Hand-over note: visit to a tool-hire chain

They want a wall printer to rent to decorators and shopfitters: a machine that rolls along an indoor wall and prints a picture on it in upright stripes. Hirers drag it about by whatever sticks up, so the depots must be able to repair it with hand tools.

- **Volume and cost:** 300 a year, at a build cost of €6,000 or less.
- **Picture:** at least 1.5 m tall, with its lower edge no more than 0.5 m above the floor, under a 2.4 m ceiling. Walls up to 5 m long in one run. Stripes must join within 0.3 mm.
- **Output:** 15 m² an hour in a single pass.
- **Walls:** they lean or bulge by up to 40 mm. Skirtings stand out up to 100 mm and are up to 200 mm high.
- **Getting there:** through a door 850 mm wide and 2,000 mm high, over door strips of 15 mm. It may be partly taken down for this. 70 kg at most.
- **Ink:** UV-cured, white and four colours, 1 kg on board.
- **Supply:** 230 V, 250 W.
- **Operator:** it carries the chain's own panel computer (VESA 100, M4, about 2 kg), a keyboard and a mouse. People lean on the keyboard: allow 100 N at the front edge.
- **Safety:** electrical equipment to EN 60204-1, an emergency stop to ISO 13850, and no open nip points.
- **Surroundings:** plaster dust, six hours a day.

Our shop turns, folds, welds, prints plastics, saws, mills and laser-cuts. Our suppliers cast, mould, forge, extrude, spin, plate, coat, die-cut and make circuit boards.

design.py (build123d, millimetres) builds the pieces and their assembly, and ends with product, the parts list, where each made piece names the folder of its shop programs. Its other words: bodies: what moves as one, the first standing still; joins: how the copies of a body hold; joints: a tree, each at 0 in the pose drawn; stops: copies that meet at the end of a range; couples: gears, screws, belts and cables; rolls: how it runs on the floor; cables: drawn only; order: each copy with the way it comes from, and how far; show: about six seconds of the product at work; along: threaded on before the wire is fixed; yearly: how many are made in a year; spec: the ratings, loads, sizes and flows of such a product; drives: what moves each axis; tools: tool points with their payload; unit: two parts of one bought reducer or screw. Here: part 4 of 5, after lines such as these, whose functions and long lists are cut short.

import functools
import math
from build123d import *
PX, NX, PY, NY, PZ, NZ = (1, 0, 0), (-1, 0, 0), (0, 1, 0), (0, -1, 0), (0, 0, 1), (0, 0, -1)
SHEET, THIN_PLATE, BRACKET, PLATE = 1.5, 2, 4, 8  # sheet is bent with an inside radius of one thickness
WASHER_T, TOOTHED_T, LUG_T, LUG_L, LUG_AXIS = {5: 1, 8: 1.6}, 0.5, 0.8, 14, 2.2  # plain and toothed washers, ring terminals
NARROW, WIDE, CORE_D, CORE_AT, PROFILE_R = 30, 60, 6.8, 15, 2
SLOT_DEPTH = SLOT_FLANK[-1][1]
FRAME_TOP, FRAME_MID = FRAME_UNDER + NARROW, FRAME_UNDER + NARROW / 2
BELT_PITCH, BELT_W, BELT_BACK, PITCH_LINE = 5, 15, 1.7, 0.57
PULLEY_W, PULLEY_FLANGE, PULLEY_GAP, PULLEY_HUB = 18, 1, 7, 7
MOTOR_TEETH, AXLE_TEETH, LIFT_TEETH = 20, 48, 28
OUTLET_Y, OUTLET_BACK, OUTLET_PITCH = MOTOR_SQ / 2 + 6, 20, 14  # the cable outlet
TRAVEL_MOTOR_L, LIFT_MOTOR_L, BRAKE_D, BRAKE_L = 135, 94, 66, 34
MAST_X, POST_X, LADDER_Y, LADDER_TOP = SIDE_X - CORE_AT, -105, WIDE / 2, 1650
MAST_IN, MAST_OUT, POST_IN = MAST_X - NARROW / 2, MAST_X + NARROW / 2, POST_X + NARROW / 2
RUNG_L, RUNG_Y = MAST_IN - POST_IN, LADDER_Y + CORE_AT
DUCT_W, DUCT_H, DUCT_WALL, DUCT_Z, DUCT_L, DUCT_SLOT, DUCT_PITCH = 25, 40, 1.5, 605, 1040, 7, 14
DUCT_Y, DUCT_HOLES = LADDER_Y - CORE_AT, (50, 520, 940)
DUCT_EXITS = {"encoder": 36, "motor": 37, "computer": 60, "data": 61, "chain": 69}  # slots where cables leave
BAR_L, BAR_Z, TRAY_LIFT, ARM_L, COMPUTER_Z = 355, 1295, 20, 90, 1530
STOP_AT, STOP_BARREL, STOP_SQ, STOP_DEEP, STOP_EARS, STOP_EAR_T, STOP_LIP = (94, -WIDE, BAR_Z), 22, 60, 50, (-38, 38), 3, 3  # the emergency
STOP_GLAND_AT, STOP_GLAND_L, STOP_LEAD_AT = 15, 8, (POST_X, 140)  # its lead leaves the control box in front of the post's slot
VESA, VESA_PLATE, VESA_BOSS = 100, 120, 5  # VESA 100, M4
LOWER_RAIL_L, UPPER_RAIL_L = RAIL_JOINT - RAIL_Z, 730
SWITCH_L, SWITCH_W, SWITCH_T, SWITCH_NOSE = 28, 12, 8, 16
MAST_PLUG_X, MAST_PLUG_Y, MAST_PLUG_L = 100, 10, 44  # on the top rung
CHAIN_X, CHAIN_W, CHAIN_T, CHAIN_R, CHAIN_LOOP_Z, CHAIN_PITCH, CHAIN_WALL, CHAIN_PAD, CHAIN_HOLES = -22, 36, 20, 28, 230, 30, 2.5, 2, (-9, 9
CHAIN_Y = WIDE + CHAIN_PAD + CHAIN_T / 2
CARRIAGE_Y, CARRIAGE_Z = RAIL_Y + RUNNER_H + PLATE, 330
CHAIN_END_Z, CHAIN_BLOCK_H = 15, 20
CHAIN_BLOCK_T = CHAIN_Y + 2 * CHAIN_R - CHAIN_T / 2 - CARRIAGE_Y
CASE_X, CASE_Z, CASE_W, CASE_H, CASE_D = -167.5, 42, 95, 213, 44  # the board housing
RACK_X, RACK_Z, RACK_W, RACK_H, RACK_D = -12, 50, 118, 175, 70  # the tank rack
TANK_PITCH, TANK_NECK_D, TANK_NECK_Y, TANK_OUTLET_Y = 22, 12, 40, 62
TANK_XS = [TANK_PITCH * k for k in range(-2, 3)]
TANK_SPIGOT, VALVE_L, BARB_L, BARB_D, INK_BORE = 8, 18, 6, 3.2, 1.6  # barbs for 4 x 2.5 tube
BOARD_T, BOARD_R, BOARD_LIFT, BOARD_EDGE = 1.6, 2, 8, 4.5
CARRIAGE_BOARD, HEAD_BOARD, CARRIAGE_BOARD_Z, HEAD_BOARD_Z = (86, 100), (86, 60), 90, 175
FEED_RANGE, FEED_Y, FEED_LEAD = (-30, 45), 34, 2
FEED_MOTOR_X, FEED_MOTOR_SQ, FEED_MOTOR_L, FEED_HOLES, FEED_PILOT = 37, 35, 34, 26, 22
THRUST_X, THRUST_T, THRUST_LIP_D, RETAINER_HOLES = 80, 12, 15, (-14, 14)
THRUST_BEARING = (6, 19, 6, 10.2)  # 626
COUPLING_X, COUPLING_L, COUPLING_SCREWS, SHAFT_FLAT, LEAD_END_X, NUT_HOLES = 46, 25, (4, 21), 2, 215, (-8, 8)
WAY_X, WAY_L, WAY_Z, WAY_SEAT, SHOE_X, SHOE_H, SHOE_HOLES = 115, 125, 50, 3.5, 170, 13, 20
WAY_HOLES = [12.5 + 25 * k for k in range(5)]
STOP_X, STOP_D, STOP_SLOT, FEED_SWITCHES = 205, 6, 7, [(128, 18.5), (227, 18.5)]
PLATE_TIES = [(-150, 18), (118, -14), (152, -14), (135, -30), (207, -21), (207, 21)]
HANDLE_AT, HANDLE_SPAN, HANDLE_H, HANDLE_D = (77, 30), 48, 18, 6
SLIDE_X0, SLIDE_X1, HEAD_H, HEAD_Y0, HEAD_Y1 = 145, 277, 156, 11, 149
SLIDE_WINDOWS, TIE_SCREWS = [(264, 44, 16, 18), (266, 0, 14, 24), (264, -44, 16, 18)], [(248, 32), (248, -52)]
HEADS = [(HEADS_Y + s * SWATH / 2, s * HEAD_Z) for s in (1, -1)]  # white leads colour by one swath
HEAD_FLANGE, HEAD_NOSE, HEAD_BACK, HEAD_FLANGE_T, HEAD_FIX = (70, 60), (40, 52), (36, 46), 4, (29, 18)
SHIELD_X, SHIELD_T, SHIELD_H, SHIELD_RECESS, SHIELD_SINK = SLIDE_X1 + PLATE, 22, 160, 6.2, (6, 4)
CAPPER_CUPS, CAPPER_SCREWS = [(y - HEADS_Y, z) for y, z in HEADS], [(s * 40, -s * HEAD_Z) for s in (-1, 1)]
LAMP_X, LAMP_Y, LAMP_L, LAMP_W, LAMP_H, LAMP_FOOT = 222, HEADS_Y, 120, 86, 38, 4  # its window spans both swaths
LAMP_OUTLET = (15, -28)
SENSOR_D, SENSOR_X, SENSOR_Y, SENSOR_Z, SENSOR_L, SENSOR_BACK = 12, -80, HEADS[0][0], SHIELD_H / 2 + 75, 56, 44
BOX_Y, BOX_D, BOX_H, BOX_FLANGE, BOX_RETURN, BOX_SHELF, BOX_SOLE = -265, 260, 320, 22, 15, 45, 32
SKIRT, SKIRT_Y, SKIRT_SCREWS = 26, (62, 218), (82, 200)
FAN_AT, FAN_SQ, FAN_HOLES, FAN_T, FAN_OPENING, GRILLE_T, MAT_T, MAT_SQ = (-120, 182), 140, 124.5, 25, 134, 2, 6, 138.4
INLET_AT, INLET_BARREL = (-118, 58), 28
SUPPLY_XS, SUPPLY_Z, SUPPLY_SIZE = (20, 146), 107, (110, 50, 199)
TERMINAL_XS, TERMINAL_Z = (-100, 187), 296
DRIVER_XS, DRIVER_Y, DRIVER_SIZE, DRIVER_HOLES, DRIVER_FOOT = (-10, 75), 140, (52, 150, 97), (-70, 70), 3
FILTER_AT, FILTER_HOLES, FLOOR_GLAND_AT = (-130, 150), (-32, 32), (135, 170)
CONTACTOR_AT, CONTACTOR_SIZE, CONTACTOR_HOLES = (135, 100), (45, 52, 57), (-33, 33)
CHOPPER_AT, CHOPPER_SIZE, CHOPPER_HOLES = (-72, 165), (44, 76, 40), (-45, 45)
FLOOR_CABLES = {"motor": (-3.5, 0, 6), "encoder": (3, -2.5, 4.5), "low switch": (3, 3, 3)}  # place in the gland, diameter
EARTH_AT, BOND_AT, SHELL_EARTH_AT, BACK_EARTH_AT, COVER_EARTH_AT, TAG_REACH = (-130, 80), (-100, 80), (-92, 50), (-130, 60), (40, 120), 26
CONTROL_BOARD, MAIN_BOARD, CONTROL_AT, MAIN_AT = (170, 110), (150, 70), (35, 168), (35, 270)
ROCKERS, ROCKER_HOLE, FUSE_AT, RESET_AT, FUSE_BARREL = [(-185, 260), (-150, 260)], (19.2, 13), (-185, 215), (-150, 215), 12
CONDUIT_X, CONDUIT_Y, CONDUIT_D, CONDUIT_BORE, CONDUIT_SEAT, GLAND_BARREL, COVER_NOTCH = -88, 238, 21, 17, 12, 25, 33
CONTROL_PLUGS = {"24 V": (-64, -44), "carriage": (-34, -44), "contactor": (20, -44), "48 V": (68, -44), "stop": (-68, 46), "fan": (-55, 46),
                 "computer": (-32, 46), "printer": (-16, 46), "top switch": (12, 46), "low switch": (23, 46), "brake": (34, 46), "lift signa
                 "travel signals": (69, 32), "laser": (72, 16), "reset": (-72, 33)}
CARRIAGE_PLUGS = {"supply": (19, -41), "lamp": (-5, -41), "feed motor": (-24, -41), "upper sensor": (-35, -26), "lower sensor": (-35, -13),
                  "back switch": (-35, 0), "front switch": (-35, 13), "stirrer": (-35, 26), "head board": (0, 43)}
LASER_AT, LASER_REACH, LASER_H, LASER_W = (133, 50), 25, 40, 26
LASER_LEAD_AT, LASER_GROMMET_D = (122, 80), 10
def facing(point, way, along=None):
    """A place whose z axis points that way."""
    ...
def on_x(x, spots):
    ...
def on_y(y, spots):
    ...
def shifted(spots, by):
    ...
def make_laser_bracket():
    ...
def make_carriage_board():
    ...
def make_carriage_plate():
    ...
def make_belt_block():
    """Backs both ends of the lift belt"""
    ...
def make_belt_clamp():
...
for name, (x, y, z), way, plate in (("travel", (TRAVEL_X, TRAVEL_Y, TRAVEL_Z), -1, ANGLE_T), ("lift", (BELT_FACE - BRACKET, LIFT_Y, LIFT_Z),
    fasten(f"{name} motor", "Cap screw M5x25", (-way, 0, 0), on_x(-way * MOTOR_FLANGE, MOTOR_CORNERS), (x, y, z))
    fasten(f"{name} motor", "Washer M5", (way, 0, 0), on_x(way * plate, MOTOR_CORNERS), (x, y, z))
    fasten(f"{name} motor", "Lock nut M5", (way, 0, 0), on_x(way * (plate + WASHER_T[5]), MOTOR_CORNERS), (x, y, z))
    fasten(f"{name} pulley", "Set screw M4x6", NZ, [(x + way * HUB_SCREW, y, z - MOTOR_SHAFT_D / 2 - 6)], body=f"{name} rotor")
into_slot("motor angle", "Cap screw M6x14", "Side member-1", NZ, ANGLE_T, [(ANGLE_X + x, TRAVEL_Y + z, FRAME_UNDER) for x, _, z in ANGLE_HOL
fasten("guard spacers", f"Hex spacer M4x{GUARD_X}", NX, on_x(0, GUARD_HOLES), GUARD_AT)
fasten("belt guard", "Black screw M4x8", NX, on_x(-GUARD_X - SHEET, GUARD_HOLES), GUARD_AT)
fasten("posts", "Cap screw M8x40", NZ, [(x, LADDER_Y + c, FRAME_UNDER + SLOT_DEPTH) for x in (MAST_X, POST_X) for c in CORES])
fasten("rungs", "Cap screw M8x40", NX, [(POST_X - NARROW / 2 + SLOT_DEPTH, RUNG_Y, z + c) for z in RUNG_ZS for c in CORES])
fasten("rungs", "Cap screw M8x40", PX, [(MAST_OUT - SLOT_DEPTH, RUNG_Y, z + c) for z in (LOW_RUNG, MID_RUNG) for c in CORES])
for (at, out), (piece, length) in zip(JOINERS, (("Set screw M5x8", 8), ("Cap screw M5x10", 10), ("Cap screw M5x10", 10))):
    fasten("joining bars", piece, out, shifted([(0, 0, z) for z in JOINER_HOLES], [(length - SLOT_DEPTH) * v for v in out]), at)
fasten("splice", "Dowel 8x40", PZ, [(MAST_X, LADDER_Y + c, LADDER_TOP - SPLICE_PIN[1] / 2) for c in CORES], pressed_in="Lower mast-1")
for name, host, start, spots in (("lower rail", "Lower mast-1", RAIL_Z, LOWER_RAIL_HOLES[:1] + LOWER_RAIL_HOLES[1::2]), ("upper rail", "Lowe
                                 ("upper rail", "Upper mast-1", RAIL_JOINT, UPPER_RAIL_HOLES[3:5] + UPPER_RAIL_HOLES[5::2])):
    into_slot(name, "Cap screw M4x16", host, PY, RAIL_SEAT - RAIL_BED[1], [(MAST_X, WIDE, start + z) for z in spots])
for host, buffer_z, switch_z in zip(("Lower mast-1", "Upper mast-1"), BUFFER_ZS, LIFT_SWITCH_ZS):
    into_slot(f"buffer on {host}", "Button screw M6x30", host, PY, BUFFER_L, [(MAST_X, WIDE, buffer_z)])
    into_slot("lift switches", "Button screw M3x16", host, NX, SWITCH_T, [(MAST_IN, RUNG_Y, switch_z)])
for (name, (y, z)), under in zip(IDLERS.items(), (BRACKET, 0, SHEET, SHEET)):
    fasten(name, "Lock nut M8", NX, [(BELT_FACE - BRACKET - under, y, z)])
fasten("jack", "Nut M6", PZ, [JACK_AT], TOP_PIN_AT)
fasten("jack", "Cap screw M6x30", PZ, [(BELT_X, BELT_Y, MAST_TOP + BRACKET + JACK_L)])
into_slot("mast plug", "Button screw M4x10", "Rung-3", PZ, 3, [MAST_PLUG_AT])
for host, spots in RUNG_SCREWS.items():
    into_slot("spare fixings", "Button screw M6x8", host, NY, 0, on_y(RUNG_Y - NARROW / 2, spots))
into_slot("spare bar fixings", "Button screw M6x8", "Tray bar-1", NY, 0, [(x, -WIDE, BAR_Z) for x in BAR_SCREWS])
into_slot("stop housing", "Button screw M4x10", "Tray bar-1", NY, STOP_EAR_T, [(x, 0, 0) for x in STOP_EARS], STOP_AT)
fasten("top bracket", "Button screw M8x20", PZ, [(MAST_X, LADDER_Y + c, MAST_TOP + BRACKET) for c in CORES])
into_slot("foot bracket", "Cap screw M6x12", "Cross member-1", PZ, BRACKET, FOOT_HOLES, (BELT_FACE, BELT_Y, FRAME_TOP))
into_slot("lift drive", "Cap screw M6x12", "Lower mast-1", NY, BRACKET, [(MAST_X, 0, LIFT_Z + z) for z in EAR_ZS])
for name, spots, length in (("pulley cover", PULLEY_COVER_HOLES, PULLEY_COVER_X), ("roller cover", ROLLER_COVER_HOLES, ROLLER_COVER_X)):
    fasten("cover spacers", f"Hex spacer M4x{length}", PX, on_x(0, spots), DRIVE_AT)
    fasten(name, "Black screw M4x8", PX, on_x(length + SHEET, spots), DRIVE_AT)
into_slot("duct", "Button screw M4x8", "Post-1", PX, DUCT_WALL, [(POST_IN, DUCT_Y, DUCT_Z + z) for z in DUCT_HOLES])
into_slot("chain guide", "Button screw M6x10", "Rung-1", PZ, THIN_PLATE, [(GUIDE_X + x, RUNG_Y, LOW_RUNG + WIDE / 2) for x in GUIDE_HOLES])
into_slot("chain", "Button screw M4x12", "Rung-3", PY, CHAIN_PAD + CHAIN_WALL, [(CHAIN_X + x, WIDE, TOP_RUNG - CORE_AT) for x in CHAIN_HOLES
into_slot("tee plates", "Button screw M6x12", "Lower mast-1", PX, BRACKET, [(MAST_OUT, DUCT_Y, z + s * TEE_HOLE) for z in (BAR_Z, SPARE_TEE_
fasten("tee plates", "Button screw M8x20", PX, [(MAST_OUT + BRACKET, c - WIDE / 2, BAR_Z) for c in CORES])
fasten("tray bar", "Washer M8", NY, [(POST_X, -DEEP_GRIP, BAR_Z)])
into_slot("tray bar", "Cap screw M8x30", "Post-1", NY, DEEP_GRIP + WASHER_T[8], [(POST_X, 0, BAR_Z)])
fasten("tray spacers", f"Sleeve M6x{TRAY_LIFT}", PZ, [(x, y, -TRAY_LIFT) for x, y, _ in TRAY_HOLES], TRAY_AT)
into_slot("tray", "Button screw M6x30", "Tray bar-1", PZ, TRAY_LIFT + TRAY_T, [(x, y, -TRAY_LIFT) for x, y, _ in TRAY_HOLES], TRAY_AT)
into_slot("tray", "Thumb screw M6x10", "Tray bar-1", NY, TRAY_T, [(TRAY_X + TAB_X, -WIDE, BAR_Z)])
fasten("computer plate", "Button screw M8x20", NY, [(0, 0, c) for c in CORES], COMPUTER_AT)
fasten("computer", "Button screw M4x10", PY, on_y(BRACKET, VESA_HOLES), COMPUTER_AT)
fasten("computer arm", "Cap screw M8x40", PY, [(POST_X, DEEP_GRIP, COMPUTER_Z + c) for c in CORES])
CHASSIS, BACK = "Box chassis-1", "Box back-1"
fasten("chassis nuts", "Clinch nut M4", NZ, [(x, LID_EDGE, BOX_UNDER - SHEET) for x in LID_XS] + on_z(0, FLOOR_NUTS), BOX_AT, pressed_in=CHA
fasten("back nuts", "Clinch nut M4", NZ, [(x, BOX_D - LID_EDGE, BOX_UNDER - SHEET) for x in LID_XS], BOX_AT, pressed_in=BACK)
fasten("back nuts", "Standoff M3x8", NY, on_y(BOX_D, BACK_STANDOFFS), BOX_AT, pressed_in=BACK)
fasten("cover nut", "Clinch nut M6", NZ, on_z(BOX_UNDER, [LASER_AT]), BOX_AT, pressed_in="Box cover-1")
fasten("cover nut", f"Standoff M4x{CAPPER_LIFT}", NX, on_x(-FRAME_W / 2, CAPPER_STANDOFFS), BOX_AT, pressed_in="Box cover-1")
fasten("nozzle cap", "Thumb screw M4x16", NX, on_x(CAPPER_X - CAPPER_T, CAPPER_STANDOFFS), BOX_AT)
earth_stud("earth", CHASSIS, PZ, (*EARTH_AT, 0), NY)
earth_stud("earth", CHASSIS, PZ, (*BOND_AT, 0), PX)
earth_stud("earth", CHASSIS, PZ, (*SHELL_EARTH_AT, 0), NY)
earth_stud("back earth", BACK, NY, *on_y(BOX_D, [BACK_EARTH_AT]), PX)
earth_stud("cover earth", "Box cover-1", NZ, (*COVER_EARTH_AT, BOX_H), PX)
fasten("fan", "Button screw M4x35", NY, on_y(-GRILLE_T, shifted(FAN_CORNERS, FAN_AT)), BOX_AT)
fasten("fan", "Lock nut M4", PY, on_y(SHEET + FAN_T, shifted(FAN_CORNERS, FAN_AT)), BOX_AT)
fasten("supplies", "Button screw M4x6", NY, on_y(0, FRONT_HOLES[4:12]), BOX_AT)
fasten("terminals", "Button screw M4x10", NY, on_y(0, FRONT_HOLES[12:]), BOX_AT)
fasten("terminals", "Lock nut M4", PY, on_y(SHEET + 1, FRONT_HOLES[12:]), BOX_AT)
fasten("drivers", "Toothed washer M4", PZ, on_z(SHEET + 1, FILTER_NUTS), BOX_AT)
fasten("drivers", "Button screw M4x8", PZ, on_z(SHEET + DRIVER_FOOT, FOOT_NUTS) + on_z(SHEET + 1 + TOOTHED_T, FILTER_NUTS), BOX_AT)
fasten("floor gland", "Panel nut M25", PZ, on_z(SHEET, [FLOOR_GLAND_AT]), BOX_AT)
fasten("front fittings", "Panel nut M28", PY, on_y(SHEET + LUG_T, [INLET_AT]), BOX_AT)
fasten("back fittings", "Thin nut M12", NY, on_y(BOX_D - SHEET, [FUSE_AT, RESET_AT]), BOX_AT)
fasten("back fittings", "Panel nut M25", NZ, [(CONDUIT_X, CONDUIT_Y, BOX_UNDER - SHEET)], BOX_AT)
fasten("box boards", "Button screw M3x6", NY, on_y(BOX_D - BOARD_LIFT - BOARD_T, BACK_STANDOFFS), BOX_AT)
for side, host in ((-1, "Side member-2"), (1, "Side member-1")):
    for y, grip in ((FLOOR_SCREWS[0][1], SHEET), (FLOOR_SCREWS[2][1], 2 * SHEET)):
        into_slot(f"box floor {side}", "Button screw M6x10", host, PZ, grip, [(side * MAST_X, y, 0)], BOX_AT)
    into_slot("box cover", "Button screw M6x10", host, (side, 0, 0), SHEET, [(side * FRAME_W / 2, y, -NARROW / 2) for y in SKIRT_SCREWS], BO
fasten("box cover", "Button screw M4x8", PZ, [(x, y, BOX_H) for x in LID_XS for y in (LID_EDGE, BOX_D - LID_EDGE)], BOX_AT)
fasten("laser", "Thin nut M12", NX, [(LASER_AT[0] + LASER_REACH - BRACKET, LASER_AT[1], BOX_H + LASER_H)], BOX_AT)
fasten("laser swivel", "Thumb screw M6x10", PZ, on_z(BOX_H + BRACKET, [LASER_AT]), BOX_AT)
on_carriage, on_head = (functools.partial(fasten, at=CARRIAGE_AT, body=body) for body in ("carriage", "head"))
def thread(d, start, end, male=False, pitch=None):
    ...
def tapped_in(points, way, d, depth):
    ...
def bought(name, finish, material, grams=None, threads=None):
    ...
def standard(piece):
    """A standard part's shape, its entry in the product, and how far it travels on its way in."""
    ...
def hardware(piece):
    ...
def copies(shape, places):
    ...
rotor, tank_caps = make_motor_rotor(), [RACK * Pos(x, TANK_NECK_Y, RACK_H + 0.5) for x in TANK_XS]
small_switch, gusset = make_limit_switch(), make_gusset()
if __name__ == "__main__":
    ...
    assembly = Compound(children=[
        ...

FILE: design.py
        on_front(MAIN_AT, BOARD_LIFT - BOX_D) * bought_board(MAIN_BOARD),  # Printer board-1
        BOX * Pos(*LASER_AT, BOX_H) * make_laser_bracket(),  # Laser bracket-1
        BOX * facing((LASER_AT[0] + LASER_REACH, LASER_AT[1], BOX_H + LASER_H), PX) * make_laser(),  # Cross laser-1
        CAPPER * make_nozzle_cap(),  # Nozzle cap-1
        *copies(make_capping_cup(), [CAPPER * Pos(*at) for at in CAPPER_CUPS]),  # Capping cup
        CARRIAGE * make_carriage_plate(),  # Carriage plate-1
        CARRIAGE * facing((HANDLE_AT[0], -PLATE, HANDLE_AT[1]), NY) * make_handle(),  # Handle-1
        CARRIAGE * make_belt_block(),  # Belt block-1
        CARRIAGE * make_belt_clamp(),  # Belt clamp-1
        CARRIAGE * Pos(CHAIN_X - MAST_X, CHAIN_BLOCK_T / 2, CHAIN_END_Z) * make_chain_block(),  # Chain block-1
        CASE * make_board_housing(),  # Board housing-1
        CASE * make_board_lid(),  # Board lid-1
        CASE * facing((0, BOARD_LIFT, CARRIAGE_BOARD_Z), PY, NX) * make_carriage_board(),  # Carriage board-1
        CASE * facing((0, BOARD_LIFT, HEAD_BOARD_Z), PY, NX) * bought_board(HEAD_BOARD),  # Head board-1
        RACK * make_tank_rack(),  # Tank rack-1
        RACK * make_tank_lid(),  # Tank lid-1
        *copies(make_tank(), [RACK * Pos(x, 0, 0) for x in TANK_XS]),  # Ink tank
        *copies(make_ink_valve(), [RACK * Pos(x, TANK_OUTLET_Y, VALVE_Z) for x in TANK_XS]),  # Ink valve
        *copies(tank_cap(stirrer=False), tank_caps[:4]),  # Tank cap
        tank_caps[4] * tank_cap(stirrer=True),  # Stirrer-1
        CARRIAGE * Pos(FEED_MOTOR_X, 0, 0) * make_feed_motor_stand(),  # Feed motor stand-1
        on_feed(FEED_MOTOR_X) * make_feed_motor(),  # Feed motor-1
        on_feed(FEED_MOTOR_X) * make_feed_rotor(),  # Feed rotor-1
        on_feed(COUPLING_X) * make_coupling(),  # Coupling-1
        CARRIAGE * Pos(THRUST_X, 0, 0) * make_thrust_stand(),  # Thrust stand-1
        on_feed(THRUST_X) * outer_ring(THRUST_BEARING),  # Thrust bearing outer ring-1
        on_feed(THRUST_X) * inner_ring(THRUST_BEARING),  # Thrust bearing inner ring-1
        on_feed(THRUST_X - THIN_PLATE) * make_bearing_retainer(),  # Bearing retainer-1
        on_feed(THRUST_X) * make_lead_screw(),  # Lead screw-1
        on_feed(SLIDE_X0 - PLATE) * make_lead_nut(),  # Lead nut-1
        *copies(guide_rail(12, 8, WAY_L, WAY_HOLES, 3, WAY_SEAT), [CARRIAGE * facing((WAY_X, 0, s * WAY_Z), PX, NZ) for s in (-1, 1)]),  # Feed rail
        *copies(guide_block((12, 8), (27, SHOE_H, 45), 3, SHOE_HOLES, 3, 3.5), [CARRIAGE * facing((SHOE_X, 0, s * WAY_Z), PX, NZ) for s in (-1, 1)]),  # Feed block
        *copies(small_switch, [CARRIAGE * facing(at, PY, PZ) for at in on_y(0, FEED_SWITCHES)]),  # Feed switch
        CARRIAGE * make_slide_plate(),  # Slide plate-1
        CARRIAGE * Pos(SLIDE_X0 - PLATE, 0, 0) * make_end_plate(),  # End plate-1
        CARRIAGE * Pos(SLIDE_X1, 0, 0) * make_head_plate(),  # Head plate-1
        CARRIAGE * Pos(SHIELD_X, 0, 0) * make_head_shield(),  # Head shield-1
        CARRIAGE * make_head_cover(),  # Head cover-1
        *copies(make_print_head(), [CARRIAGE * Pos(*at) for at in on_x(SHIELD_X, HEADS)]),  # Print head
        *copies(make_head_gasket(), [CARRIAGE * facing(at, PX) for at in on_x(SHIELD_X + HEAD_FLANGE_T, HEADS)]),  # Head gasket
        *copies(make_damper(), [CARRIAGE * Pos(*at) for at in on_x(DAMPER_X, DAMPERS)]),  # Damper
        CARRIAGE * Pos(*MANIFOLD_AT) * make_manifold(),  # Manifold-1
        *copies(make_sensor_bracket(), SENSOR_BRACKETS),  # Sensor bracket
        *copies(make_wall_sensor(), [CARRIAGE * facing(at, PX) for at in on_x(SENSOR_TAIL, WALL_SENSORS)]),  # Wall sensor
        *copies(make_tie_mount(), [CARRIAGE * facing(at, PY, along) for y, spots, along in ((SHOE_H + PLATE, TIE_SCREWS, PX), (0, PLATE_TIES, PZ)) for at in on_y(y, spots)]),  # Tie mount
        CARRIAGE * Pos(LAMP_X, LAMP_Y, HEAD_H / 2 + SHEET) * make_lamp(),  # Curing lamp-1
        *hardware("Black screw M4x8"),  # Black screw M4x8
        *hardware("Button screw M3x5"),  # Button screw M3x5
        *hardware("Button screw M3x6"),  # Button screw M3x6
        *hardware("Button screw M3x10"),  # Button screw M3x10
        *hardware("Button screw M3x16"),  # Button screw M3x16
        *hardware("Button screw M4x6"),  # Button screw M4x6
        *hardware("Button screw M4x8"),  # Button screw M4x8
        *hardware("Button screw M4x10"),  # Button screw M4x10
        *hardware("Button screw M4x12"),  # Button screw M4x12
        *hardware("Button screw M4x35"),  # Button screw M4x35
        *hardware("Button screw M6x8"),  # Button screw M6x8
        *hardware("Button screw M6x10"),  # Button screw M6x10
        *hardware("Button screw M6x12"),  # Button screw M6x12
        *hardware("Button screw M6x30"),  # Button screw M6x30
        *hardware("Button screw M8x20"),  # Button screw M8x20
        *hardware("Cap screw M3x8"),  # Cap screw M3x8
        *hardware("Cap screw M3x12"),  # Cap screw M3x12
        *hardware("Cap screw M3x25"),  # Cap screw M3x25
        *hardware("Cap screw M4x8"),  # Cap screw M4x8
        *hardware("Cap screw M4x12"),  # Cap screw M4x12
        *hardware("Cap screw M4x16"),  # Cap screw M4x16
        *hardware("Cap screw M4x30"),  # Cap screw M4x30
        *hardware("Cap screw M5x10"),  # Cap screw M5x10
        *hardware("Cap screw M5x25"),  # Cap screw M5x25
        *hardware("Cap screw M6x12"),  # Cap screw M6x12
        *hardware("Cap screw M6x14"),  # Cap screw M6x14
        *hardware("Cap screw M6x30"),  # Cap screw M6x30
        *hardware("Cap screw M6x35"),  # Cap screw M6x35
        *hardware("Cap screw M8x30"),  # Cap screw M8x30
        *hardware("Cap screw M8x40"),  # Cap screw M8x40
        *hardware("Clinch nut M3"),  # Clinch nut M3
        *hardware("Clinch nut M4"),  # Clinch nut M4
        *hardware("Clinch nut M6"),  # Clinch nut M6
        *hardware("Countersunk screw M8x25"),  # Countersunk screw M8x25
        *hardware("Dowel 3x10"),  # Dowel 3x10
        *hardware("Dowel 4x16"),  # Dowel 4x16
        *hardware("Dowel 6x28"),  # Dowel 6x28
        *hardware("Dowel 8x40"),  # Dowel 8x40
        *hardware("Earth stud M4x12"),  # Earth stud M4x12
        *hardware("Hex spacer M4x30"),  # Hex spacer M4x30
        *hardware("Hex spacer M4x35"),  # Hex spacer M4x35
        *hardware("Lock nut M4"),  # Lock nut M4
        *hardware("Lock nut M5"),  # Lock nut M5
        *hardware("Lock nut M6"),  # Lock nut M6
        *hardware("Lock nut M8"),  # Lock nut M8
        *hardware("Nut M6"),  # Nut M6
        *hardware("Panel nut M25"),  # Panel nut M25
        *hardware("Panel nut M28"),  # Panel nut M28
        *hardware("Ring terminal M4"),  # Ring terminal M4
        *hardware("Set screw M4x6"),  # Set screw M4x6
        *hardware("Set screw M5x8"),  # Set screw M5x8
        *hardware("Set screw M6x8"),  # Set screw M6x8
        *hardware("Set screw M6x16"),  # Set screw M6x16
        *hardware("Sleeve M6x20"),  # Sleeve M6x20
        *hardware("Slot nut M3"),  # Slot nut M3
        *hardware("Slot nut M4"),  # Slot nut M4
        *hardware("Slot nut M6"),  # Slot nut M6
        *hardware("Slot nut M8"),  # Slot nut M8
        *hardware("Standoff M3x8"),  # Standoff M3x8
        *hardware("Standoff M4x8"),  # Standoff M4x8
        *hardware("Thin nut M12"),  # Thin nut M12
        *hardware("Thumb screw M4x16"),  # Thumb screw M4x16
        *hardware("Thumb screw M6x10"),  # Thumb screw M6x10
        *hardware("Toothed washer M4"),  # Toothed washer M4
        *hardware("Washer M5"),  # Washer M5
        *hardware("Washer M8"),  # Washer M8
    ])


# Cables. Each is laid through corners, which are rounded to a little over three diameters.

def cable(d, finish, *corners):
    bodies, points = [body for body, _ in corners], [Vector(point) for _, point in corners]
    ways = [(b - a).normalized() for a, b in zip(points, points[1:])]
    through = [(bodies[0], points[0], ways[0])]
    for body, point, come, go in zip(bodies[1:], points[1:], ways, ways[1:]):
        reach = 3.3 * d * math.tan(math.radians(come.get_angle(go)) / 2)
        through += [(body, point - come * reach, come), (body, point + go * reach, go)] if reach > 0.1 else [(body, point, come)]
    through.append((bodies[-1], points[-1], ways[-1]))
    return {"d": d, "finish": finish, "through": [[body, [round(v, 2) for v in point], [round(v, 3) for v in way]] for body, point, way in through]}


def on_body(body, datum):
    return lambda *points: [(body, point) for point in shifted(points, datum)]


by_frame, in_box, by_carriage, in_head = on_body("frame", (0, 0, 0)), on_body("frame", BOX_AT), on_body("carriage", CARRIAGE_AT), on_body("head", CARRIAGE_AT)
BLACK_CABLE, LIVE, NEUTRAL, EARTH = "black rubber", "#7a4a2a plastic", "#2456b0 plastic", "#8fb030 plastic"
BOARD_Y = BOX_D - BOARD_LIFT - BOARD_T
LANES = {"carriage": (-3, 3.1), "motor": (4.4, -0.7), "encoder": (0.9, -5.6), "data": (-5.1, -2.5), "heads": (2.6, 5), "computer": (-1, -1.9), "top switch": (-2.9, -5.7)}  # places in the conduit


def control_plug(name, y):
    """From a plug of the control board straight out to y."""
    (x, z), = shifted([CONTROL_PLUGS[name]], CONTROL_AT)
    return in_box((x, BOARD_Y, z), (x, y, z))


def printer_plug(x, y):
    z = MAIN_AT[1] - MAIN_BOARD[1] / 2 + 7
    return in_box((x, BOARD_Y - 12, z), (x, y, z))


def carriage_plug(name, y):
    x, z = CASE_X - CARRIAGE_PLUGS[name][0], CASE_Z + CARRIAGE_BOARD_Z + CARRIAGE_PLUGS[name][1]
    return by_carriage((x, BOARD_LIFT + BOARD_T, z), (x, y, z))


def head_board_plug(x, y):
    z = CASE_Z + HEAD_BOARD_Z - HEAD_BOARD[1] / 2 + 7
    return by_carriage((x, BOARD_LIFT + BOARD_T + 12, z), (x, y, z))


def driver_terminal(k, y, z):
    """From above into the terminal strip of the lift (0) or travel (1) driver."""
    return in_box((DRIVER_XS[k] + 10, y, z), (DRIVER_XS[k] + 10, y, SHEET + DRIVER_SIZE[2]))


def supply_terminal(k, x, z):
    return in_box((SUPPLY_XS[k] + x, 38, z), (SUPPLY_XS[k] + x, 38, SUPPLY_Z + SUPPLY_SIZE[2] / 2 - 16))


def contactor_terminal(x, side, z):
    """From above into the contactor's line (-1) or load (1) side."""
    x, y = CONTACTOR_AT[0] + x, CONTACTOR_AT[1] + side * (CONTACTOR_SIZE[1] / 2 - 6)
    return in_box((x, y, z), (x, y, SHEET + CONTACTOR_SIZE[2] - 10))


def rail_terminal(k, y):
    return in_box((8 * k - 20, y, TERMINAL_Z), (8 * k - 20, SHEET + 30, TERMINAL_Z))


def up_the_post(lane, z, top):
    """Through gland, conduit and duct, from z in the box to top."""
    x, y = LANES[lane]
    return in_box((CONDUIT_X + x, CONDUIT_Y + y, z)) + by_frame(*shifted([*CONDUIT_WAY[1:3], (DUCT_X, DUCT_Y, top)], (x, y, 0)))


def out_of_duct(lane, z, slot, y):
    """Up the post and out through one of the duct's slots to y."""
    way = up_the_post(lane, z, DUCT_Z + DUCT_PITCH * slot)
    x, _, top = way[-1][1]
    return way + by_frame((x, y, top))


def through_chain(lane, z, x):
    """Up the post, under the top rung, into the drag chain from above, and round its loop to the carriage."""
    way, back, bottom = out_of_duct(lane, z, DUCT_EXITS["chain"], CHAIN_Y), CHAIN_Y + 2 * CHAIN_R, CHAIN_LOOP_Z - CHAIN_R + 1
    start, top = way[-1][1][0], LADDER_TOP - 12 + (x - CHAIN_X)
    return way + by_frame((start, CHAIN_Y, top), (x, CHAIN_Y, top)) + on_body("carriage", (x, 0, 0))((0, CHAIN_Y, bottom), (0, back, bottom), (0, back, CARRIAGE_Z + CASE_Z))


def motor_outlet(motor, length, side, out):
    return by_frame(*[tuple((motor * Pos(side * OUTLET_PITCH / 2, -OUTLET_Y - y, OUTLET_BACK - length)).position) for y in (out, 0)])


def through_floor(name, z, under):
    (x, y), = shifted([FLOOR_GLAND_AT], FLOOR_CABLES[name])
    return in_box((x, y, z), (x, y, under - FRAME_TOP))


def to_head(x, y, z):
    """Out of the board housing at x, past the tie, and in a hanging loop through the head box's window at y and z."""
    level = -162 - x
    return by_carriage((x, 30, 62), (x, 14, 36), (x, 14, level - 5), (-80, y, level - 20), (30, y, level - 20), (55, y, -105)) + in_head((95, y, -105), (112, y, z), (165, y, z))


def ink_tube(k, x, y, z):
    """Black tube 4 x 2.5, from a colour's valve to its damper, or from the last valve, the stirred white, to the manifold."""
    low, end = -84 + 5 * k, (DAMPER_X - 36 if k < 4 else MANIFOLD_AT[0] - 12) - BARB_L
    return cable(4, "#2b2b2e plastic", *by_carriage((x, TANK_OUTLET_Y, RACK_Z + VALVE_Z - VALVE_L - BARB_L), (x, TANK_OUTLET_Y, low)),
                 *in_head((112 - 5 * k, y, low), (112 - 5 * k, y, z), (end, y, z)))


(INLET_X, INLET_Z), (FUSE_X, FUSE_Z), (FILTER_X, FILTER_Y), (EARTH_X, EARTH_Y) = INLET_AT, FUSE_AT, FILTER_AT, EARTH_AT
LUG_LEVEL, LEAD_END, (COVER_X, COVER_Y) = SHEET + TOOTHED_T + LUG_AXIS, 4.5, COVER_EARTH_AT  # an earth lead runs through its terminal's barrel
(MAINS_X, ROCKER_Z), (COMPUTER_SWITCH_X, _), ROCKER_Y = *ROCKERS, BOX_D - 17.1
COMPUTER_BACK, SWITCH_X, SWITCH_Y, IN_SLOT = COMPUTER_AT[1] - VESA_BOSS, MAST_IN - SWITCH_T / 2, RUNG_Y - 8, MAST_IN + SLOT_DEPTH - 2
HEAD_TAIL, SWITCH_TAIL = SHIELD_X - 15, FEED_SWITCHES[0][1] + SWITCH_NOSE - SWITCH_L
IN_POST, IN_BAR, STOP_ENTRY_Y = SLOT_DEPTH - 2, BAR_Z - NARROW / 2 + SLOT_DEPTH - 2, STOP_AT[1] - STOP_GLAND_AT  # the stop button's lead lies in two slots
PLUG_Y, PLUG_Z, (LAMP_LEAD_X, LAMP_LEAD_Y) = RUNG_Y - MAST_PLUG_Y, LADDER_TOP + 5, shifted([LAMP_OUTLET], (LAMP_X, LAMP_Y))[0]

# Supply rails
#   230 V, 1.5 A: panel connector, T4 A fuse and mains switch in the live core, filter, terminals, logic supply; and through the contactor, the motor supply.
#   Earth goes to a stud of its own on the chassis, from a second stud to the terminals, and from there to the supplies and to studs on the back panel and the cover.
#   A third stud earths the connector's shell.
#   48 V, 7.3 A, from the motor supply (1.5 mm2): both stepper drivers (8 A peak a phase), and the chopper, which burns the 40 W that the descending carriage gives back.
#   24 V, 8.3 A, from the logic supply (1.5 mm2), shared out by the control board's fuses:
#     F1, 5 A, through stop relay K2: curing lamp (3.4 A) and feed driver (0.6 A), by 0.75 mm2 cores; and through F5, 0.5 A, and relay K3, the lift's brake (0.3 A).
#     F2, 1.5 A: head board, wall sensors, feed switches and stirrer. F3, 2 A: the converter. F4, 1.5 A: fan, printer board, lift switches and the stop circuit.
#   12 V, 3 A, from the control board's converter, through the computer switch: panel computer. 5 V: each board's controller.
# Drives, outputs and inputs; no two plugs of the control board are of one family and size
#   Travel motor (4 x 0.75 mm2) and encoder: travel driver, two cables through the floor gland.
#   Lift motor (4 x 0.75 mm2), brake and encoder: lift driver and the control board's brake output, two cables through conduit and duct. The brake's two cores join the motor cable at the driver.
#   Feed motor: A4988 on the carriage board. Lamp and stirrer: its two MOSFETs. Feed switches and wall sensors: its inputs.
#   Lift switches: inputs of the control board. Print heads: head board, by flat cables; its data comes through the drag chain.
#   The printer board times the jets by the lift motor's encoder, whose pulses the lift driver passes on.
#   The stop button drops the contactor, hold relay K1, stop relay K2 and both drivers' enable lines: motors and lamp go dead, the brake closes, and the computer runs on.
#   Only the reset button starts them again, and it works through the contactor's mirror contact, so not if a main contact has welded. K3 closes the brake when 48 V fails.
#   An accelerometer on the control board stops all axes when the base tilts by 1.5 degrees.
#   Cross laser: 5 V from the control board, through the lid. Its lead and the lid's earth lead hang in loops, so that the lid can be lifted off. Keyboard and mouse have cells of their own.
CABLES = [
    # Mains
    cable(2.5, LIVE, *in_box((INLET_X - 6, 22, INLET_Z + 3), (INLET_X - 6, 55, INLET_Z + 3), (FUSE_X - 2, 200, FUSE_Z - 2), (FUSE_X - 2, BOX_D - 30, FUSE_Z - 2))),
    cable(2.5, LIVE, *in_box((FUSE_X + 2, BOX_D - 30, FUSE_Z + 2), (FUSE_X + 2, 210, FUSE_Z + 2), (MAINS_X + 2.5, 210, ROCKER_Z), (MAINS_X + 2.5, ROCKER_Y, ROCKER_Z))),
    cable(2.5, LIVE, *in_box((MAINS_X - 2.5, ROCKER_Y, ROCKER_Z), (MAINS_X - 2.5, 220, ROCKER_Z), (-206, 220, ROCKER_Z), (-206, 220, 20), (FILTER_X - 12, 205, 20), (FILTER_X - 12, FILTER_Y + 25, 20))),
    cable(2.5, NEUTRAL, *in_box((INLET_X + 6, 22, INLET_Z + 3), (INLET_X + 6, 205, INLET_Z + 3), (FILTER_X + 12, 205, 20), (FILTER_X + 12, FILTER_Y + 25, 20))),
    cable(2.5, EARTH, *in_box((INLET_X, 22, INLET_Z - 6), (INLET_X, 45, INLET_Z - 6), (EARTH_X, 45, LUG_LEVEL), (EARTH_X, EARTH_Y - LEAD_END, LUG_LEVEL))),
    cable(2.5, EARTH, *in_box((INLET_X + TAG_REACH, SHEET + LUG_T, INLET_Z), (SHELL_EARTH_AT[0], 20, INLET_Z), (SHELL_EARTH_AT[0], 20, LUG_LEVEL), (SHELL_EARTH_AT[0], SHELL_EARTH_AT[1] - LEAD_END, LUG_LEVEL))),
    cable(2.5, EARTH, *in_box((BOND_AT[0] + LEAD_END, EARTH_Y, LUG_LEVEL), (-60, EARTH_Y, LUG_LEVEL), (-60, EARTH_Y, TERMINAL_Z)), *rail_terminal(0, EARTH_Y)),
    cable(2.5, EARTH, *rail_terminal(1, 88)[::-1], *in_box((-12, 88, 265), (-60, 88, 265), (-100, 115, BACK_EARTH_AT[1]), (-100, BOX_D - LUG_LEVEL, BACK_EARTH_AT[1]),
                                                           (BACK_EARTH_AT[0] + LEAD_END, BOX_D - LUG_LEVEL, BACK_EARTH_AT[1]))),
    cable(2.5, EARTH, *rail_terminal(4, COVER_Y)[::-1], *in_box((12, COVER_Y, 200), (95, COVER_Y, 200), (95, COVER_Y, BOX_H - LUG_LEVEL), (COVER_X + LEAD_END, COVER_Y, BOX_H - LUG_LEVEL))),
    cable(2.5, LIVE, *in_box((FILTER_X - 12, FILTER_Y - 25, 20), (FILTER_X - 12, 100, 20), (-66, 100, 20), (-66, 100, TERMINAL_Z)), *rail_terminal(2, 100)),
    cable(2.5, NEUTRAL, *in_box((FILTER_X + 12, FILTER_Y - 25, 20), (FILTER_X + 12, 105, 20), (-70, 105, 20), (-70, 105, TERMINAL_Z)), *rail_terminal(3, 105)),
    cable(5.5, BLACK_CABLE, *rail_terminal(5, 62)[::-1], *in_box((-15, 62, 250)), *supply_terminal(0, -35, 220)),
    cable(5.5, BLACK_CABLE, *rail_terminal(10, 80)[::-1], *contactor_terminal(-12, -1, 230)),
    cable(5.5, BLACK_CABLE, *contactor_terminal(-12, 1, 250)[::-1], *supply_terminal(1, -35, 250)),
    cable(2.5, EARTH, *rail_terminal(11, 50)[::-1], *supply_terminal(1, -46, 230)),
    # In the box
    cable(5.5, BLACK_CABLE, *supply_terminal(0, 10, 235)[::-1], *in_box((-15, 130, 235)), *control_plug("24 V", 205)[::-1]),
    cable(3, BLACK_CABLE, *supply_terminal(1, 34, 225)[::-1], *in_box((180, 150, 225)), *control_plug("48 V", 225)[::-1]),
    cable(4, BLACK_CABLE, *control_plug("contactor", 205), *contactor_terminal(12, 1, 110)),
    cable(3, BLACK_CABLE, *control_plug("reset", 205), *in_box((RESET_AT[0], 205, RESET_AT[1]), (RESET_AT[0], BOX_D - 22, RESET_AT[1]))),
    cable(5.5, BLACK_CABLE, *supply_terminal(1, 4, 215)[::-1], *in_box((150, 90, 215)), *driver_terminal(0, 186, 145)),
    cable(5.5, BLACK_CABLE, *supply_terminal(1, 18, 215)[::-1], *in_box((164, 100, 215)), *driver_terminal(1, 186, 150)),
    cable(4, BLACK_CABLE, *driver_terminal(0, 195, 116)[::-1], *in_box((CHOPPER_AT[0], 197, 116), (CHOPPER_AT[0], 197, SHEET + CHOPPER_SIZE[2] - 10))),
    cable(4, BLACK_CABLE, *driver_terminal(0, 99, 172)[::-1], *printer_plug(60, 200)[::-1]),
    cable(4, BLACK_CABLE, *control_plug("lift signals", 200), *driver_terminal(0, 90, 165)),
    cable(4, BLACK_CABLE, *control_plug("travel signals", 200), *driver_terminal(1, 90, 165)),
    cable(3, BLACK_CABLE, *control_plug("brake", 195), *driver_terminal(0, 108, 160)),
    cable(3, BLACK_CABLE, *control_plug("fan", 170), *in_box((FAN_AT[0] + 66, 55, FAN_AT[1] + 40), (FAN_AT[0] + 66, SHEET + FAN_T, FAN_AT[1] + 40))),
    cable(3, BLACK_CABLE, *control_plug("computer switch", 190), *in_box((COMPUTER_SWITCH_X, 190, ROCKER_Z), (COMPUTER_SWITCH_X, ROCKER_Y, ROCKER_Z))),
    cable(4, BLACK_CABLE, *control_plug("printer", 212), *printer_plug(30, 212)[::-1]),
    cable(2.5, BLACK_CABLE, *control_plug("laser", 175), *in_box((195, 175, 184), (195, 175, 80), (195, 110, 80), (195, 110, BOX_H - 25), (*LASER_LEAD_AT, BOX_H - 25), (*LASER_LEAD_AT, BOX_H + LASER_H),
                                                                  (LASER_LEAD_AT[0], LASER_AT[1], BOX_H + LASER_H), (LASER_AT[0] + LASER_REACH - 16, LASER_AT[1], BOX_H + LASER_H))),
    # Under the frame
    cable(6, BLACK_CABLE, *driver_terminal(1, 120, 140)[::-1], *through_floor("motor", 140, 85), *by_frame((190, 40, 85)), *motor_outlet(TRAVEL_MOTOR, TRAVEL_MOTOR_L, 1, 40)),
    cable(4.5, BLACK_CABLE, *driver_terminal(1, 150, 122)[::-1], *through_floor("encoder", 122, 76), *by_frame((200, 30, 76)), *motor_outlet(TRAVEL_MOTOR, TRAVEL_MOTOR_L, -1, 45)),
    cable(3, BLACK_CABLE, *control_plug("low switch", 220), *through_floor("low switch", 180, 98), *by_frame((85, 72, 98), (85, 72, 160), (85, SWITCH_Y, 160), (128, SWITCH_Y, 215), (128, SWITCH_Y, 272), (SWITCH_X, SWITCH_Y, 272), (SWITCH_X, SWITCH_Y, LIFT_SWITCH_ZS[0] - SWITCH_W / 2))),
    # Up the post
    cable(3, BLACK_CABLE, *control_plug("stop", 225), *in_box((POST_X, 225, STOP_LEAD_AT[1])),
          *by_frame((POST_X, IN_POST, FRAME_TOP + STOP_LEAD_AT[1]), (POST_X, IN_POST, BAR_Z - 45), (POST_X, -CORE_AT, BAR_Z - 45), (POST_X, -CORE_AT, IN_BAR), (STOP_AT[0], -CORE_AT, IN_BAR),
                    (STOP_AT[0], -CORE_AT, BAR_Z - 50), (STOP_AT[0], STOP_ENTRY_Y, BAR_Z - 50), (STOP_AT[0], STOP_ENTRY_Y, BAR_Z - STOP_SQ / 2 - STOP_GLAND_L))),
    cable(7, BLACK_CABLE, *driver_terminal(0, 120, 150)[::-1], *out_of_duct("motor", 215, DUCT_EXITS["motor"], -32.5), *motor_outlet(LIFT_MOTOR, LIFT_MOTOR_L, 1, 23.5)),
    cable(4.5, BLACK_CABLE, *driver_terminal(0, 150, 130)[::-1], *out_of_duct("encoder", 190, DUCT_EXITS["encoder"], -26), *motor_outlet(LIFT_MOTOR, LIFT_MOTOR_L, -1, 30)),
    cable(3.5, BLACK_CABLE, *control_plug("computer", 218), *out_of_duct("computer", 240, DUCT_EXITS["computer"], COMPUTER_BACK)),
    cable(4.5, BLACK_CABLE, *printer_plug(-15, 205), *out_of_duct("data", 262, DUCT_EXITS["data"], COMPUTER_BACK)),
    cable(3, BLACK_CABLE, *control_plug("top switch", 200), *up_the_post("top switch", 275, PLUG_Z), *by_frame((-50, PLUG_Y, PLUG_Z), (MAST_PLUG_X - MAST_PLUG_L / 2, PLUG_Y, PLUG_Z))),
    cable(3, BLACK_CABLE, *by_frame((MAST_PLUG_X + MAST_PLUG_L / 2, PLUG_Y, PLUG_Z), (130, PLUG_Y, PLUG_Z), (145, RUNG_Y, PLUG_Z), (IN_SLOT, RUNG_Y, PLUG_Z),
                                    *shifted([(IN_SLOT, RUNG_Y, -75), (SWITCH_X, RUNG_Y, -50), (SWITCH_X, SWITCH_Y, -25), (SWITCH_X, SWITCH_Y, -SWITCH_W / 2)], (0, 0, LIFT_SWITCH_ZS[1])))),
    # Through the drag chain. Their loops ride with the carriage
    cable(7, BLACK_CABLE, *control_plug("carriage", 200), *through_chain("carriage", 170, CHAIN_X + 4), *carriage_plug("supply", 34)[::-1]),
    cable(4.5, BLACK_CABLE, *printer_plug(5, 195), *through_chain("heads", 280, CHAIN_X - 4), *by_carriage((-199, 36, 90)), *head_board_plug(-193, 40)[::-1]),
    # On the carriage
    cable(3, BLACK_CABLE, *carriage_plug("head board", 36), *head_board_plug(-178, 36)[::-1]),
    cable(3.5, BLACK_CABLE, *carriage_plug("feed motor", 34), *by_carriage((-143, 34, 8), (FEED_MOTOR_X - FEED_MOTOR_L, FEED_Y, 8))),
    *[cable(3, BLACK_CABLE, *carriage_plug(name, 38), *by_carriage((x, 38, 70), (x, 22, 30), (x + 20, y, -22), *over, (at[0], y, z), (at[0], 4, SWITCH_TAIL)))
      for name, x, y, z, over, at in zip(("back switch", "front switch"), (-132, -136), (7.5, 4), (-4, -10), ([(97, 7.5, -22), (105, 7.5, -4)], [(165, 4, -22), (185, 4, -10)]), FEED_SWITCHES)],
    cable(3, BLACK_CABLE, *carriage_plug("upper sensor", 30), *by_carriage((-147, 32, 70), (-147, 47, 28), (-110, 47, 28), (-110, 47, 110), (-145, SENSOR_Y, SENSOR_Z), (SENSOR_TAIL, SENSOR_Y, SENSOR_Z))),
    cable(3, BLACK_CABLE, *carriage_plug("lower sensor", 30), *by_carriage((-143, 28, 60), (-140, 20, 20), (-110, 20, -30), (-110, 20, -110), (-145, SENSOR_Y, -SENSOR_Z), (SENSOR_TAIL, SENSOR_Y, -SENSOR_Z))),
    cable(3, BLACK_CABLE, *carriage_plug("stirrer", 42), *by_carriage((-139, 42, 34), (52, 42, 34), (56, TANK_NECK_Y, 247), (RACK_X + TANK_XS[-1] + 8, TANK_NECK_Y, 247))),
    # To the head box
    cable(4, BLACK_CABLE, *carriage_plug("lamp", 30), *to_head(-158, 119, 0), *in_head((195, LAMP_LEAD_Y, 26), (LAMP_LEAD_X, LAMP_LEAD_Y, 26), (LAMP_LEAD_X, LAMP_LEAD_Y, HEAD_H / 2 + SHEET - 4))),
    *[cable(1.5, "white plastic", *head_board_plug(x, 38), *to_head(x, y - 15, z - 6), *in_head((HEAD_TAIL, y - 15, z - 6))) for x, (y, z) in zip((-154, -162), HEADS)],

    *[ink_tube(k, RACK_X + x, y, z) for k, (x, (y, z)) in enumerate(zip(TANK_XS, [*DAMPERS[4:], DAMPERS[0]]))],
]


# The order of assembly. Cables and ink tubes have no steps; they are laid before the lid or cover over them goes on

def each(piece, last, first=1):
    return [f"{piece}-{k}" for k in range(first, last + 1)]


def put(names, way=None, travel=None):
    step = {"put": [names] if isinstance(names, str) else names}
    return {**step, "from": way, "travel": travel} if way else step


def fit(*sets, further=0):
    """The steps that fit these sets of standard parts, one for each piece and direction."""
    steps = {}
    for name in sets:
        for item in (item for item in HARDWARE if item["set"] == name):
            steps.setdefault((name, item["piece"], item["out"]), []).append(item["copy"])
    return [put(names, [math.copysign(1, standard(piece)[2]) * v for v in out], abs(standard(piece)[2]) + further) for (_, piece, out), names in steps.items()]


def group(name, steps, way=None, travel=None):
    """Built aside, then put in as one."""
    return [{"group": name, "steps": steps}, put(f"@{name}", way, travel)]


def loaded(host, way=None, travel=None):
    """A profile with its slot nuts slid in from one end."""
    return group(f"{host} with nuts", [put(host), put([item["copy"] for item in HARDWARE if item["set"] == host], *SLOT_WAY[host[:-2]])], way, travel)


def rings(bearing, k):
    return [f"{bearing} bearing outer ring-{k}", f"{bearing} bearing inner ring-{k}"]


def bearing_steps(k, way):
    return [put(f"Collar-{k}", way, 150), *group(f"block {k}", [put(f"Bearing block-{k}"), put(rings("Axle", k), [-v for v in way], 15)], way, 135)]


def wheel_steps(k, way):
    """The front and the rear wheel of one side."""
    front = [put([f"Front hub-{k}", f"Tyre-{k}"]), put(rings("Wheel", 2 * k - 1), [-v for v in way], 15), put(f"Wheel spacer-{k}", way, 42), put(rings("Wheel", 2 * k), way, 20)]
    return [*group(f"front wheel {k}", front, way, 50), put([f"Drive hub-{k}", f"Tyre-{k + 2}"], way, 50), put([f"Wheel cap-{k}", f"Wheel cap-{k + 2}"], way, 10)]


def idler_steps(name, wheel, k):
    steps = [put(wheel), put(rings("Idler", 2 * k - 1), NX, 10), put(f"Idler spacer-{2 * k}", PX, 14), put(rings("Idler", 2 * k), PX, 12),
             put(f"Idler pin-{k}", PX, 42), put(f"Idler spacer-{2 * k - 1}", NX, 24)]
    return group(name, steps, PX, 22)


PLATE_MOUNTS = each("Tie mount", len(TIE_SCREWS + PLATE_TIES), len(TIE_SCREWS) + 1)
ORDER = [
    *loaded("Side member-1"), *loaded("Cross member-1", NX, 20), *loaded("Side member-2", NX, 20), put("End member-1", NY, 20), put("End member-2", PY, 20), *fit("frame", further=20),
    put(each("Black gusset", 4), PZ, 35), *fit("base gussets", further=25),
    *group("front axle set", [put("Front axle-1"), put("Collar-3", NX, 150), put("Collar-4", PX, 150), put("Axle block-1", NX, 135), put("Axle block-2", PX, 135), *fit("front axle", "front collars")], NZ, 20),
    *group("rear axle set", [put("Drive axle-1"), put("Pulley key-1", PZ, 10), put("Axle pulley-1", PX, 200), *fit("axle pulley"), *bearing_steps(1, NX), *bearing_steps(2, PX), *fit("rear collars")], NZ, 20), *fit("blocks", further=10),
    *group("travel drive", [put("Motor angle-1"), put(["Travel motor-1", "Travel rotor-1"], PX, 40), *fit("travel motor"), put("Travel pulley-1", NX, 28), *fit("travel pulley", "guard spacers")], NZ, 20),
    # The endless belt is hung over the rear axle before that is bolted on, and tightened by sliding the motor angle
    {"put": ["Travel belt-1"], "in_place": "wound"}, *fit("motor angle"), {"put": ["Belt guard-1"], "path": [[-35, 0, 0], [0, -60, 0]]}, *fit("belt guard"),
    put(each("Wheel key", 2), PZ, 10), *wheel_steps(1, NX), *wheel_steps(2, PX), *fit("wheels"),

    *loaded("Lower mast-1", PZ, 20), *loaded("Post-1", PZ, 20), *fit("posts"), *loaded("Rung-1", PY, 35), *loaded("Rung-2", PY, 35), *loaded("Rung-3", PY, 35), *fit("rungs", "spare fixings"),
    put(["Black gusset-5", *each("Bright gusset", 2)], PY, 35), *fit("ladder gussets", further=25),
    put("Lower rail-1", PY, 20), *fit("lower rail"), put("Buffer-1", PY, 12), *fit("buffer on Lower mast-1"), put(each("Lift block", 2), PZ, LOWER_RAIL_L),
    *fit("splice"), put(each("Joining bar", 3), PZ, 55), *loaded("Upper mast-1", PZ, 55), *fit("joining bars"), put("Upper rail-1", PY, 20), *fit("upper rail"), put("Buffer-2", PY, 12), *fit("buffer on Upper mast-1"),
    put(each("Lift switch", 2), NX, 10), *fit("lift switches"), put("Mast plug-1", PZ, 10), *fit("mast plug"),
    *group("mast top", [put("Top bracket-1"), *idler_steps("top idler", "Idler pulley-1", 1), put("Tension plate-1", NX, 32), *fit("top idler", "jack")], PZ, 70), *fit("top bracket"),
    *group("mast foot", [put("Foot bracket-1"), *idler_steps("foot idler", "Idler pulley-2", 2), *fit("foot idler")], PZ, 20), *fit("foot bracket"),
    *group("lift drive set", [put("Lift motor plate-1"), put(["Lift motor-1", "Lift rotor-1"], NX, 40), *fit("lift motor"), put("Lift pulley-1", PX, 28), *fit("lift pulley"),
                              *idler_steps("upper roller", "Roller-1", 3), *idler_steps("lower roller", "Roller-2", 4), put("Nip guard-1", NX, 30), *fit("upper roller", "lower roller", "cover spacers")], NY, 35), *fit("lift drive"),
    {"put": ["Lift belt-1"], "in_place": "threaded"},

    *group("carriage set", [put("Carriage plate-1"), put(PLATE_MOUNTS, PY, 10), *fit("plate ties"), put("Handle-1", NY, 10), *fit("handle")], PY, 15), *fit("carriage plate"), put("Belt block-1", NX, 20), put("Belt clamp-1", NX, 20), *fit("belt clamp"),
    # The lift motor's slots take up the belt's slack; the jack screw at the top then tightens it
    put("Pulley cover-1", PX, 35), *fit("pulley cover"), put("Roller cover-1", PX, 40), *fit("roller cover"),
    put(each("Feed rail", 2), PY, 10), *fit("feed rails"), put(each("Feed block", 2), PX, 95), put(each("Feed switch", 2), PY, 10), *fit("feed switches", "stop pin"),
    *group("slide", [put("Slide plate-1"), put(each("Tie mount", 2), PY, 10), *fit("tie mounts", "slide pins"), put("End plate-1", NX, 10), *fit("end plate"), put("Lead nut-1", NX, 25), *fit("lead nut")], PY, 12), *fit("slide plate"),
    *group("feed screw set", [put("Thrust stand-1"), put(rings("Thrust", 1), NX, 10), put("Bearing retainer-1", NX, 5), *fit("retainer"), put("Lead screw-1", PX, 35), *fit("lock nut"), put("Coupling-1", NX, 15)], NX, 85),
    *group("feed motor set", [put("Feed motor stand-1"), put(["Feed motor-1", "Feed rotor-1"], NX, 25), *fit("feed motor")], NX, 15), *fit("feed stands", "coupling"),
    *group("heads", [put("Head plate-1"), *fit("datum pins"), put(each("Print head", 2), PX, 26), *fit("print heads"), put(each("Damper", 8), NX, 10), put("Manifold-1", NX, 8),
                     put(each("Head gasket", 2), PX, 20)], PX, 75),
    *fit("head plate"), put("Head shield-1", PX, 25), *fit("shield"),
    *group("head cover set", [put("Head cover-1"), put("Curing lamp-1", PZ, 10), *fit("lamp")], PY, 145), *fit("head cover"),
    *group("housing set", [put("Board housing-1"), *fit("housing nuts")], PY, 10), *fit("housing"), put(["Carriage board-1", "Head board-1"], PY, 45), *fit("carriage boards"), put("Board lid-1", PY, 22), *fit("housing lid"),
    *group("rack set", [put("Tank rack-1"), *fit("rack nuts")], PY, 10), *fit("rack"), put(each("Ink tank", 5), PY, 75), put("Tank lid-1", PY, 22), *fit("rack lid"),
    put(each("Tank cap", 4), PZ, 14), put("Stirrer-1", PZ, 175), put(each("Ink valve", 5), NZ, 8),
    put(each("Sensor bracket", 2), PY, 10), *fit("sensor brackets"), put(each("Wall sensor", 2), NX, 16), *fit("sensor nuts -1", "sensor nuts 1"),
    # The drag chain is one piece, bent by hand into its loop and screwed on at both ends
    put("Chain guide-1", PZ, 10), *fit("chain guide"), put("Chain block-1", PY, 10), {"put": ["Drag chain run-1", "Drag chain loop-1"], "in_place": "threaded"}, *fit("chain"), {"put": ["Chain tie-1"], "in_place": "tied"},

    *group("chassis set", [put(CHASSIS), *fit("chassis nuts", "earth"), put("Floor gland-1", NZ, 12), *fit("floor gland"), put("Fan-1", PY, 10), put("Fan guard-1", NY, 10), *fit("fan"), put("Filter mat-1", NY, 10), put("Filter cover-1", NY, 12),
                           put("Mains socket-1", NY, 35), put("Earth tag-1", PY, 25), *fit("front fittings"), put(["Logic supply-1", "Motor supply-1", "Terminal rail-1"], PY, 20), *fit("supplies", "terminals"),
                           put([*each("Stepper driver", 2), "Mains filter-1", "Contactor-1", "Brake chopper-1"], PZ, 20), *fit("drivers")], PZ, 30),
    *group("back set", [put(BACK), *fit("back nuts", "back earth"), put(["Fuse holder-1", "Reset button-1", "Mains switch-1", "Computer switch-1"], PY, 35), put("Conduit gland-1", PZ, 18), *fit("back fittings"), put("Back grommet-1", PY, 6),
                        put(["Control board-1", "Printer board-1"], NY, 15), *fit("box boards")], PZ, 20),
    *[{"put": step["put"], "path": [[0, 0, 20], [70 * side, 0, 0]]} for side in SIDES for step in fit(f"box floor {side}")],
    put("Conduit-1", PZ, 16), put("Duct-1", NY, 30), *fit("duct"), put("Duct lid-1", PX, 10), {"put": each("Duct tie", 2), "in_place": "tied"},
    {"group": "cover set", "steps": [put("Box cover-1"), *fit("cover nut", "cover earth"), put("Lid grommet-1", PZ, 6),
                                     *group("laser set", [put("Laser bracket-1"), put("Cross laser-1", PX, 20), *fit("laser")], PZ, 10), *fit("laser swivel")]},
    {"put": ["@cover set"], "path": [[0, 0, 8], [0, -60, 0], [0, 0, BOX_H + SKIRT]]}, *fit("box cover"), put("Mains plug-1", NY, 15),
    *group("nozzle cap set", [put("Nozzle cap-1"), put(each("Capping cup", 2), PX, 12)], NX, 10), *fit("nozzle cap"),

    *loaded("Tray bar-1", NY, 15), *fit("tray bar", further=35), *fit("spare bar fixings"), *group("stop set", [put("Stop housing-1"), put("Stop button-1", NY, 35)], NY, 10), *fit("stop housing"), put(each("Tee plate", 2), PX, 10), *fit("tee plates"), *fit("tray spacers"), put("Tray-1", PZ, 50), *fit("tray"), put(["Keyboard-1", "Mouse-1"], PZ, 20),
    *group("computer set", [put("Computer arm-1"), put("Computer plate-1", NY, 10), *fit("computer plate"), put(["Computer-1", "Screen-1"], NY, 10), *fit("computer"), put(each("Antenna", 2), PZ, 10)], NY, 15),
    *fit("computer arm", further=20),
]


def made(material, finish, *names):
    return {name: {"folder": name.lower().replace(" ", "_"), "material": material, "finish": finish} for name in names}


def hub_thread(bore, hub):
    return tapped_in([(-bore / 2, 0, PULLEY_W + PULLEY_HUB / 2)], NX, 4, (hub - bore) / 2)


def barrel(d, start, end):
    return thread(d, (0, 0, start), (0, 0, end), True, 1)


def block_threads(high, pattern, d, depth):
    return tapped_in([(a * pattern / 2, high, b * pattern / 2) for a in (-1, 1) for b in (-1, 1)], NY, d, depth)


TRAVEL_UNIT = "closed-loop stepper motor NEMA 34, 2.2 N m, 48 V 4 A, with 1000-line encoder and 5:1 planetary gearbox"
WHEEL_UNIT = "polyurethane wheel 125 x 50 on an aluminium centre, tread ground true, with keyed 20 bore or seats for two 6004 bearings"
LIFT_UNIT = "closed-loop stepper motor NEMA 34, 4.5 N m, 48 V 6 A, with 1000-line encoder and 24 V power-off brake of 6 N m"
FEED_UNIT, LEAD_UNIT = "stepper motor NEMA 14, 0.18 N m, 24 V drive, 0.8 A", "lead screw Tr8x2 with machined end and anti-backlash nut"
LIFT_GUIDE, FEED_GUIDE = "linear guide HGR15 with HGH15CA blocks", "linear guide MGN12 with MGN12H block"
CHAIN_UNIT = "drag chain 15 x 30, radius 28, 1.6 m, with end links"
STOP_UNIT = "latching emergency stop button, red in a yellow housing with cable gland, normally closed, 24 V 3 A"
FAN_GUARD_UNIT = "fan guard 140 with changeable filter mat for fine dust and snap-on cover"
COMPUTER_UNIT, DUCT_UNIT = "panel computer with 10.4 inch touch screen, 12 V 20 W, VESA 100", "slotted wiring duct 25 x 40 with lid"
LIMIT_SWITCH = bought("flat inductive proximity switch, 24 V NPN, 4 mm range", "black plastic", "PBT", 12)
GUSSET = "die-cast corner bracket 60 x 60 x 28 for slot 8"
CAP_THREAD = [thread(TANK_NECK_D, (0, 0, 0), (0, 0, 9.7), pitch=2)]
LIFT_RATIO = 360 / (LIFT_TEETH * BELT_PITCH)

PIECES = {
    **made("aluminium 6063-T6", BLACK_ANODISED, "Side member", "End member", "Cross member", "Lower mast", "Upper mast", "Post", "Rung", "Tray bar", "Computer arm", "Motor angle"),
    **made("aluminium 6061-T6", BLACK_ANODISED, "Bearing block", "Axle block", "Roller", "Carriage plate", "Belt block", "Chain block", "Feed motor stand", "Thrust stand", "Slide plate", "End plate", "Head plate"),
    **made("aluminium 5052-H32", "aluminium", "Tee plate"),
    **made("aluminium 5052-H32", BLACK_PAINT, "Board housing", "Board lid", "Tank rack", "Tank lid", "Head cover", "Pulley cover", "Roller cover", "Belt guard", "Tray", "Box back", "Computer plate",
           "Nip guard", "Sensor bracket", "Nozzle cap"),
    **made("steel DC01", BLACK_PAINT, "Box chassis", "Box cover", "Chain guide"),
    **made("mild steel S235", BLACK_PAINT, "Lift motor plate", "Top bracket", "Tension plate", "Foot bracket", "Laser bracket"),
    **made("mild steel S235", "zinc steel", "Joining bar", "Belt clamp", "Bearing retainer"),
    **made("steel C45", "zinc steel", "Front axle", "Drive axle"),
    **made("free-cutting steel 11SMnPb30", "zinc steel", "Collar", "Wheel cap", "Wheel spacer", "Idler pin", "Idler spacer"),
    **made("foam", "black rubber", "Head gasket"),
    **made("acetal (POM)", "#e9e6d8 plastic", "Head shield"),
    **made("FR4", "green", "Control board", "Carriage board"),
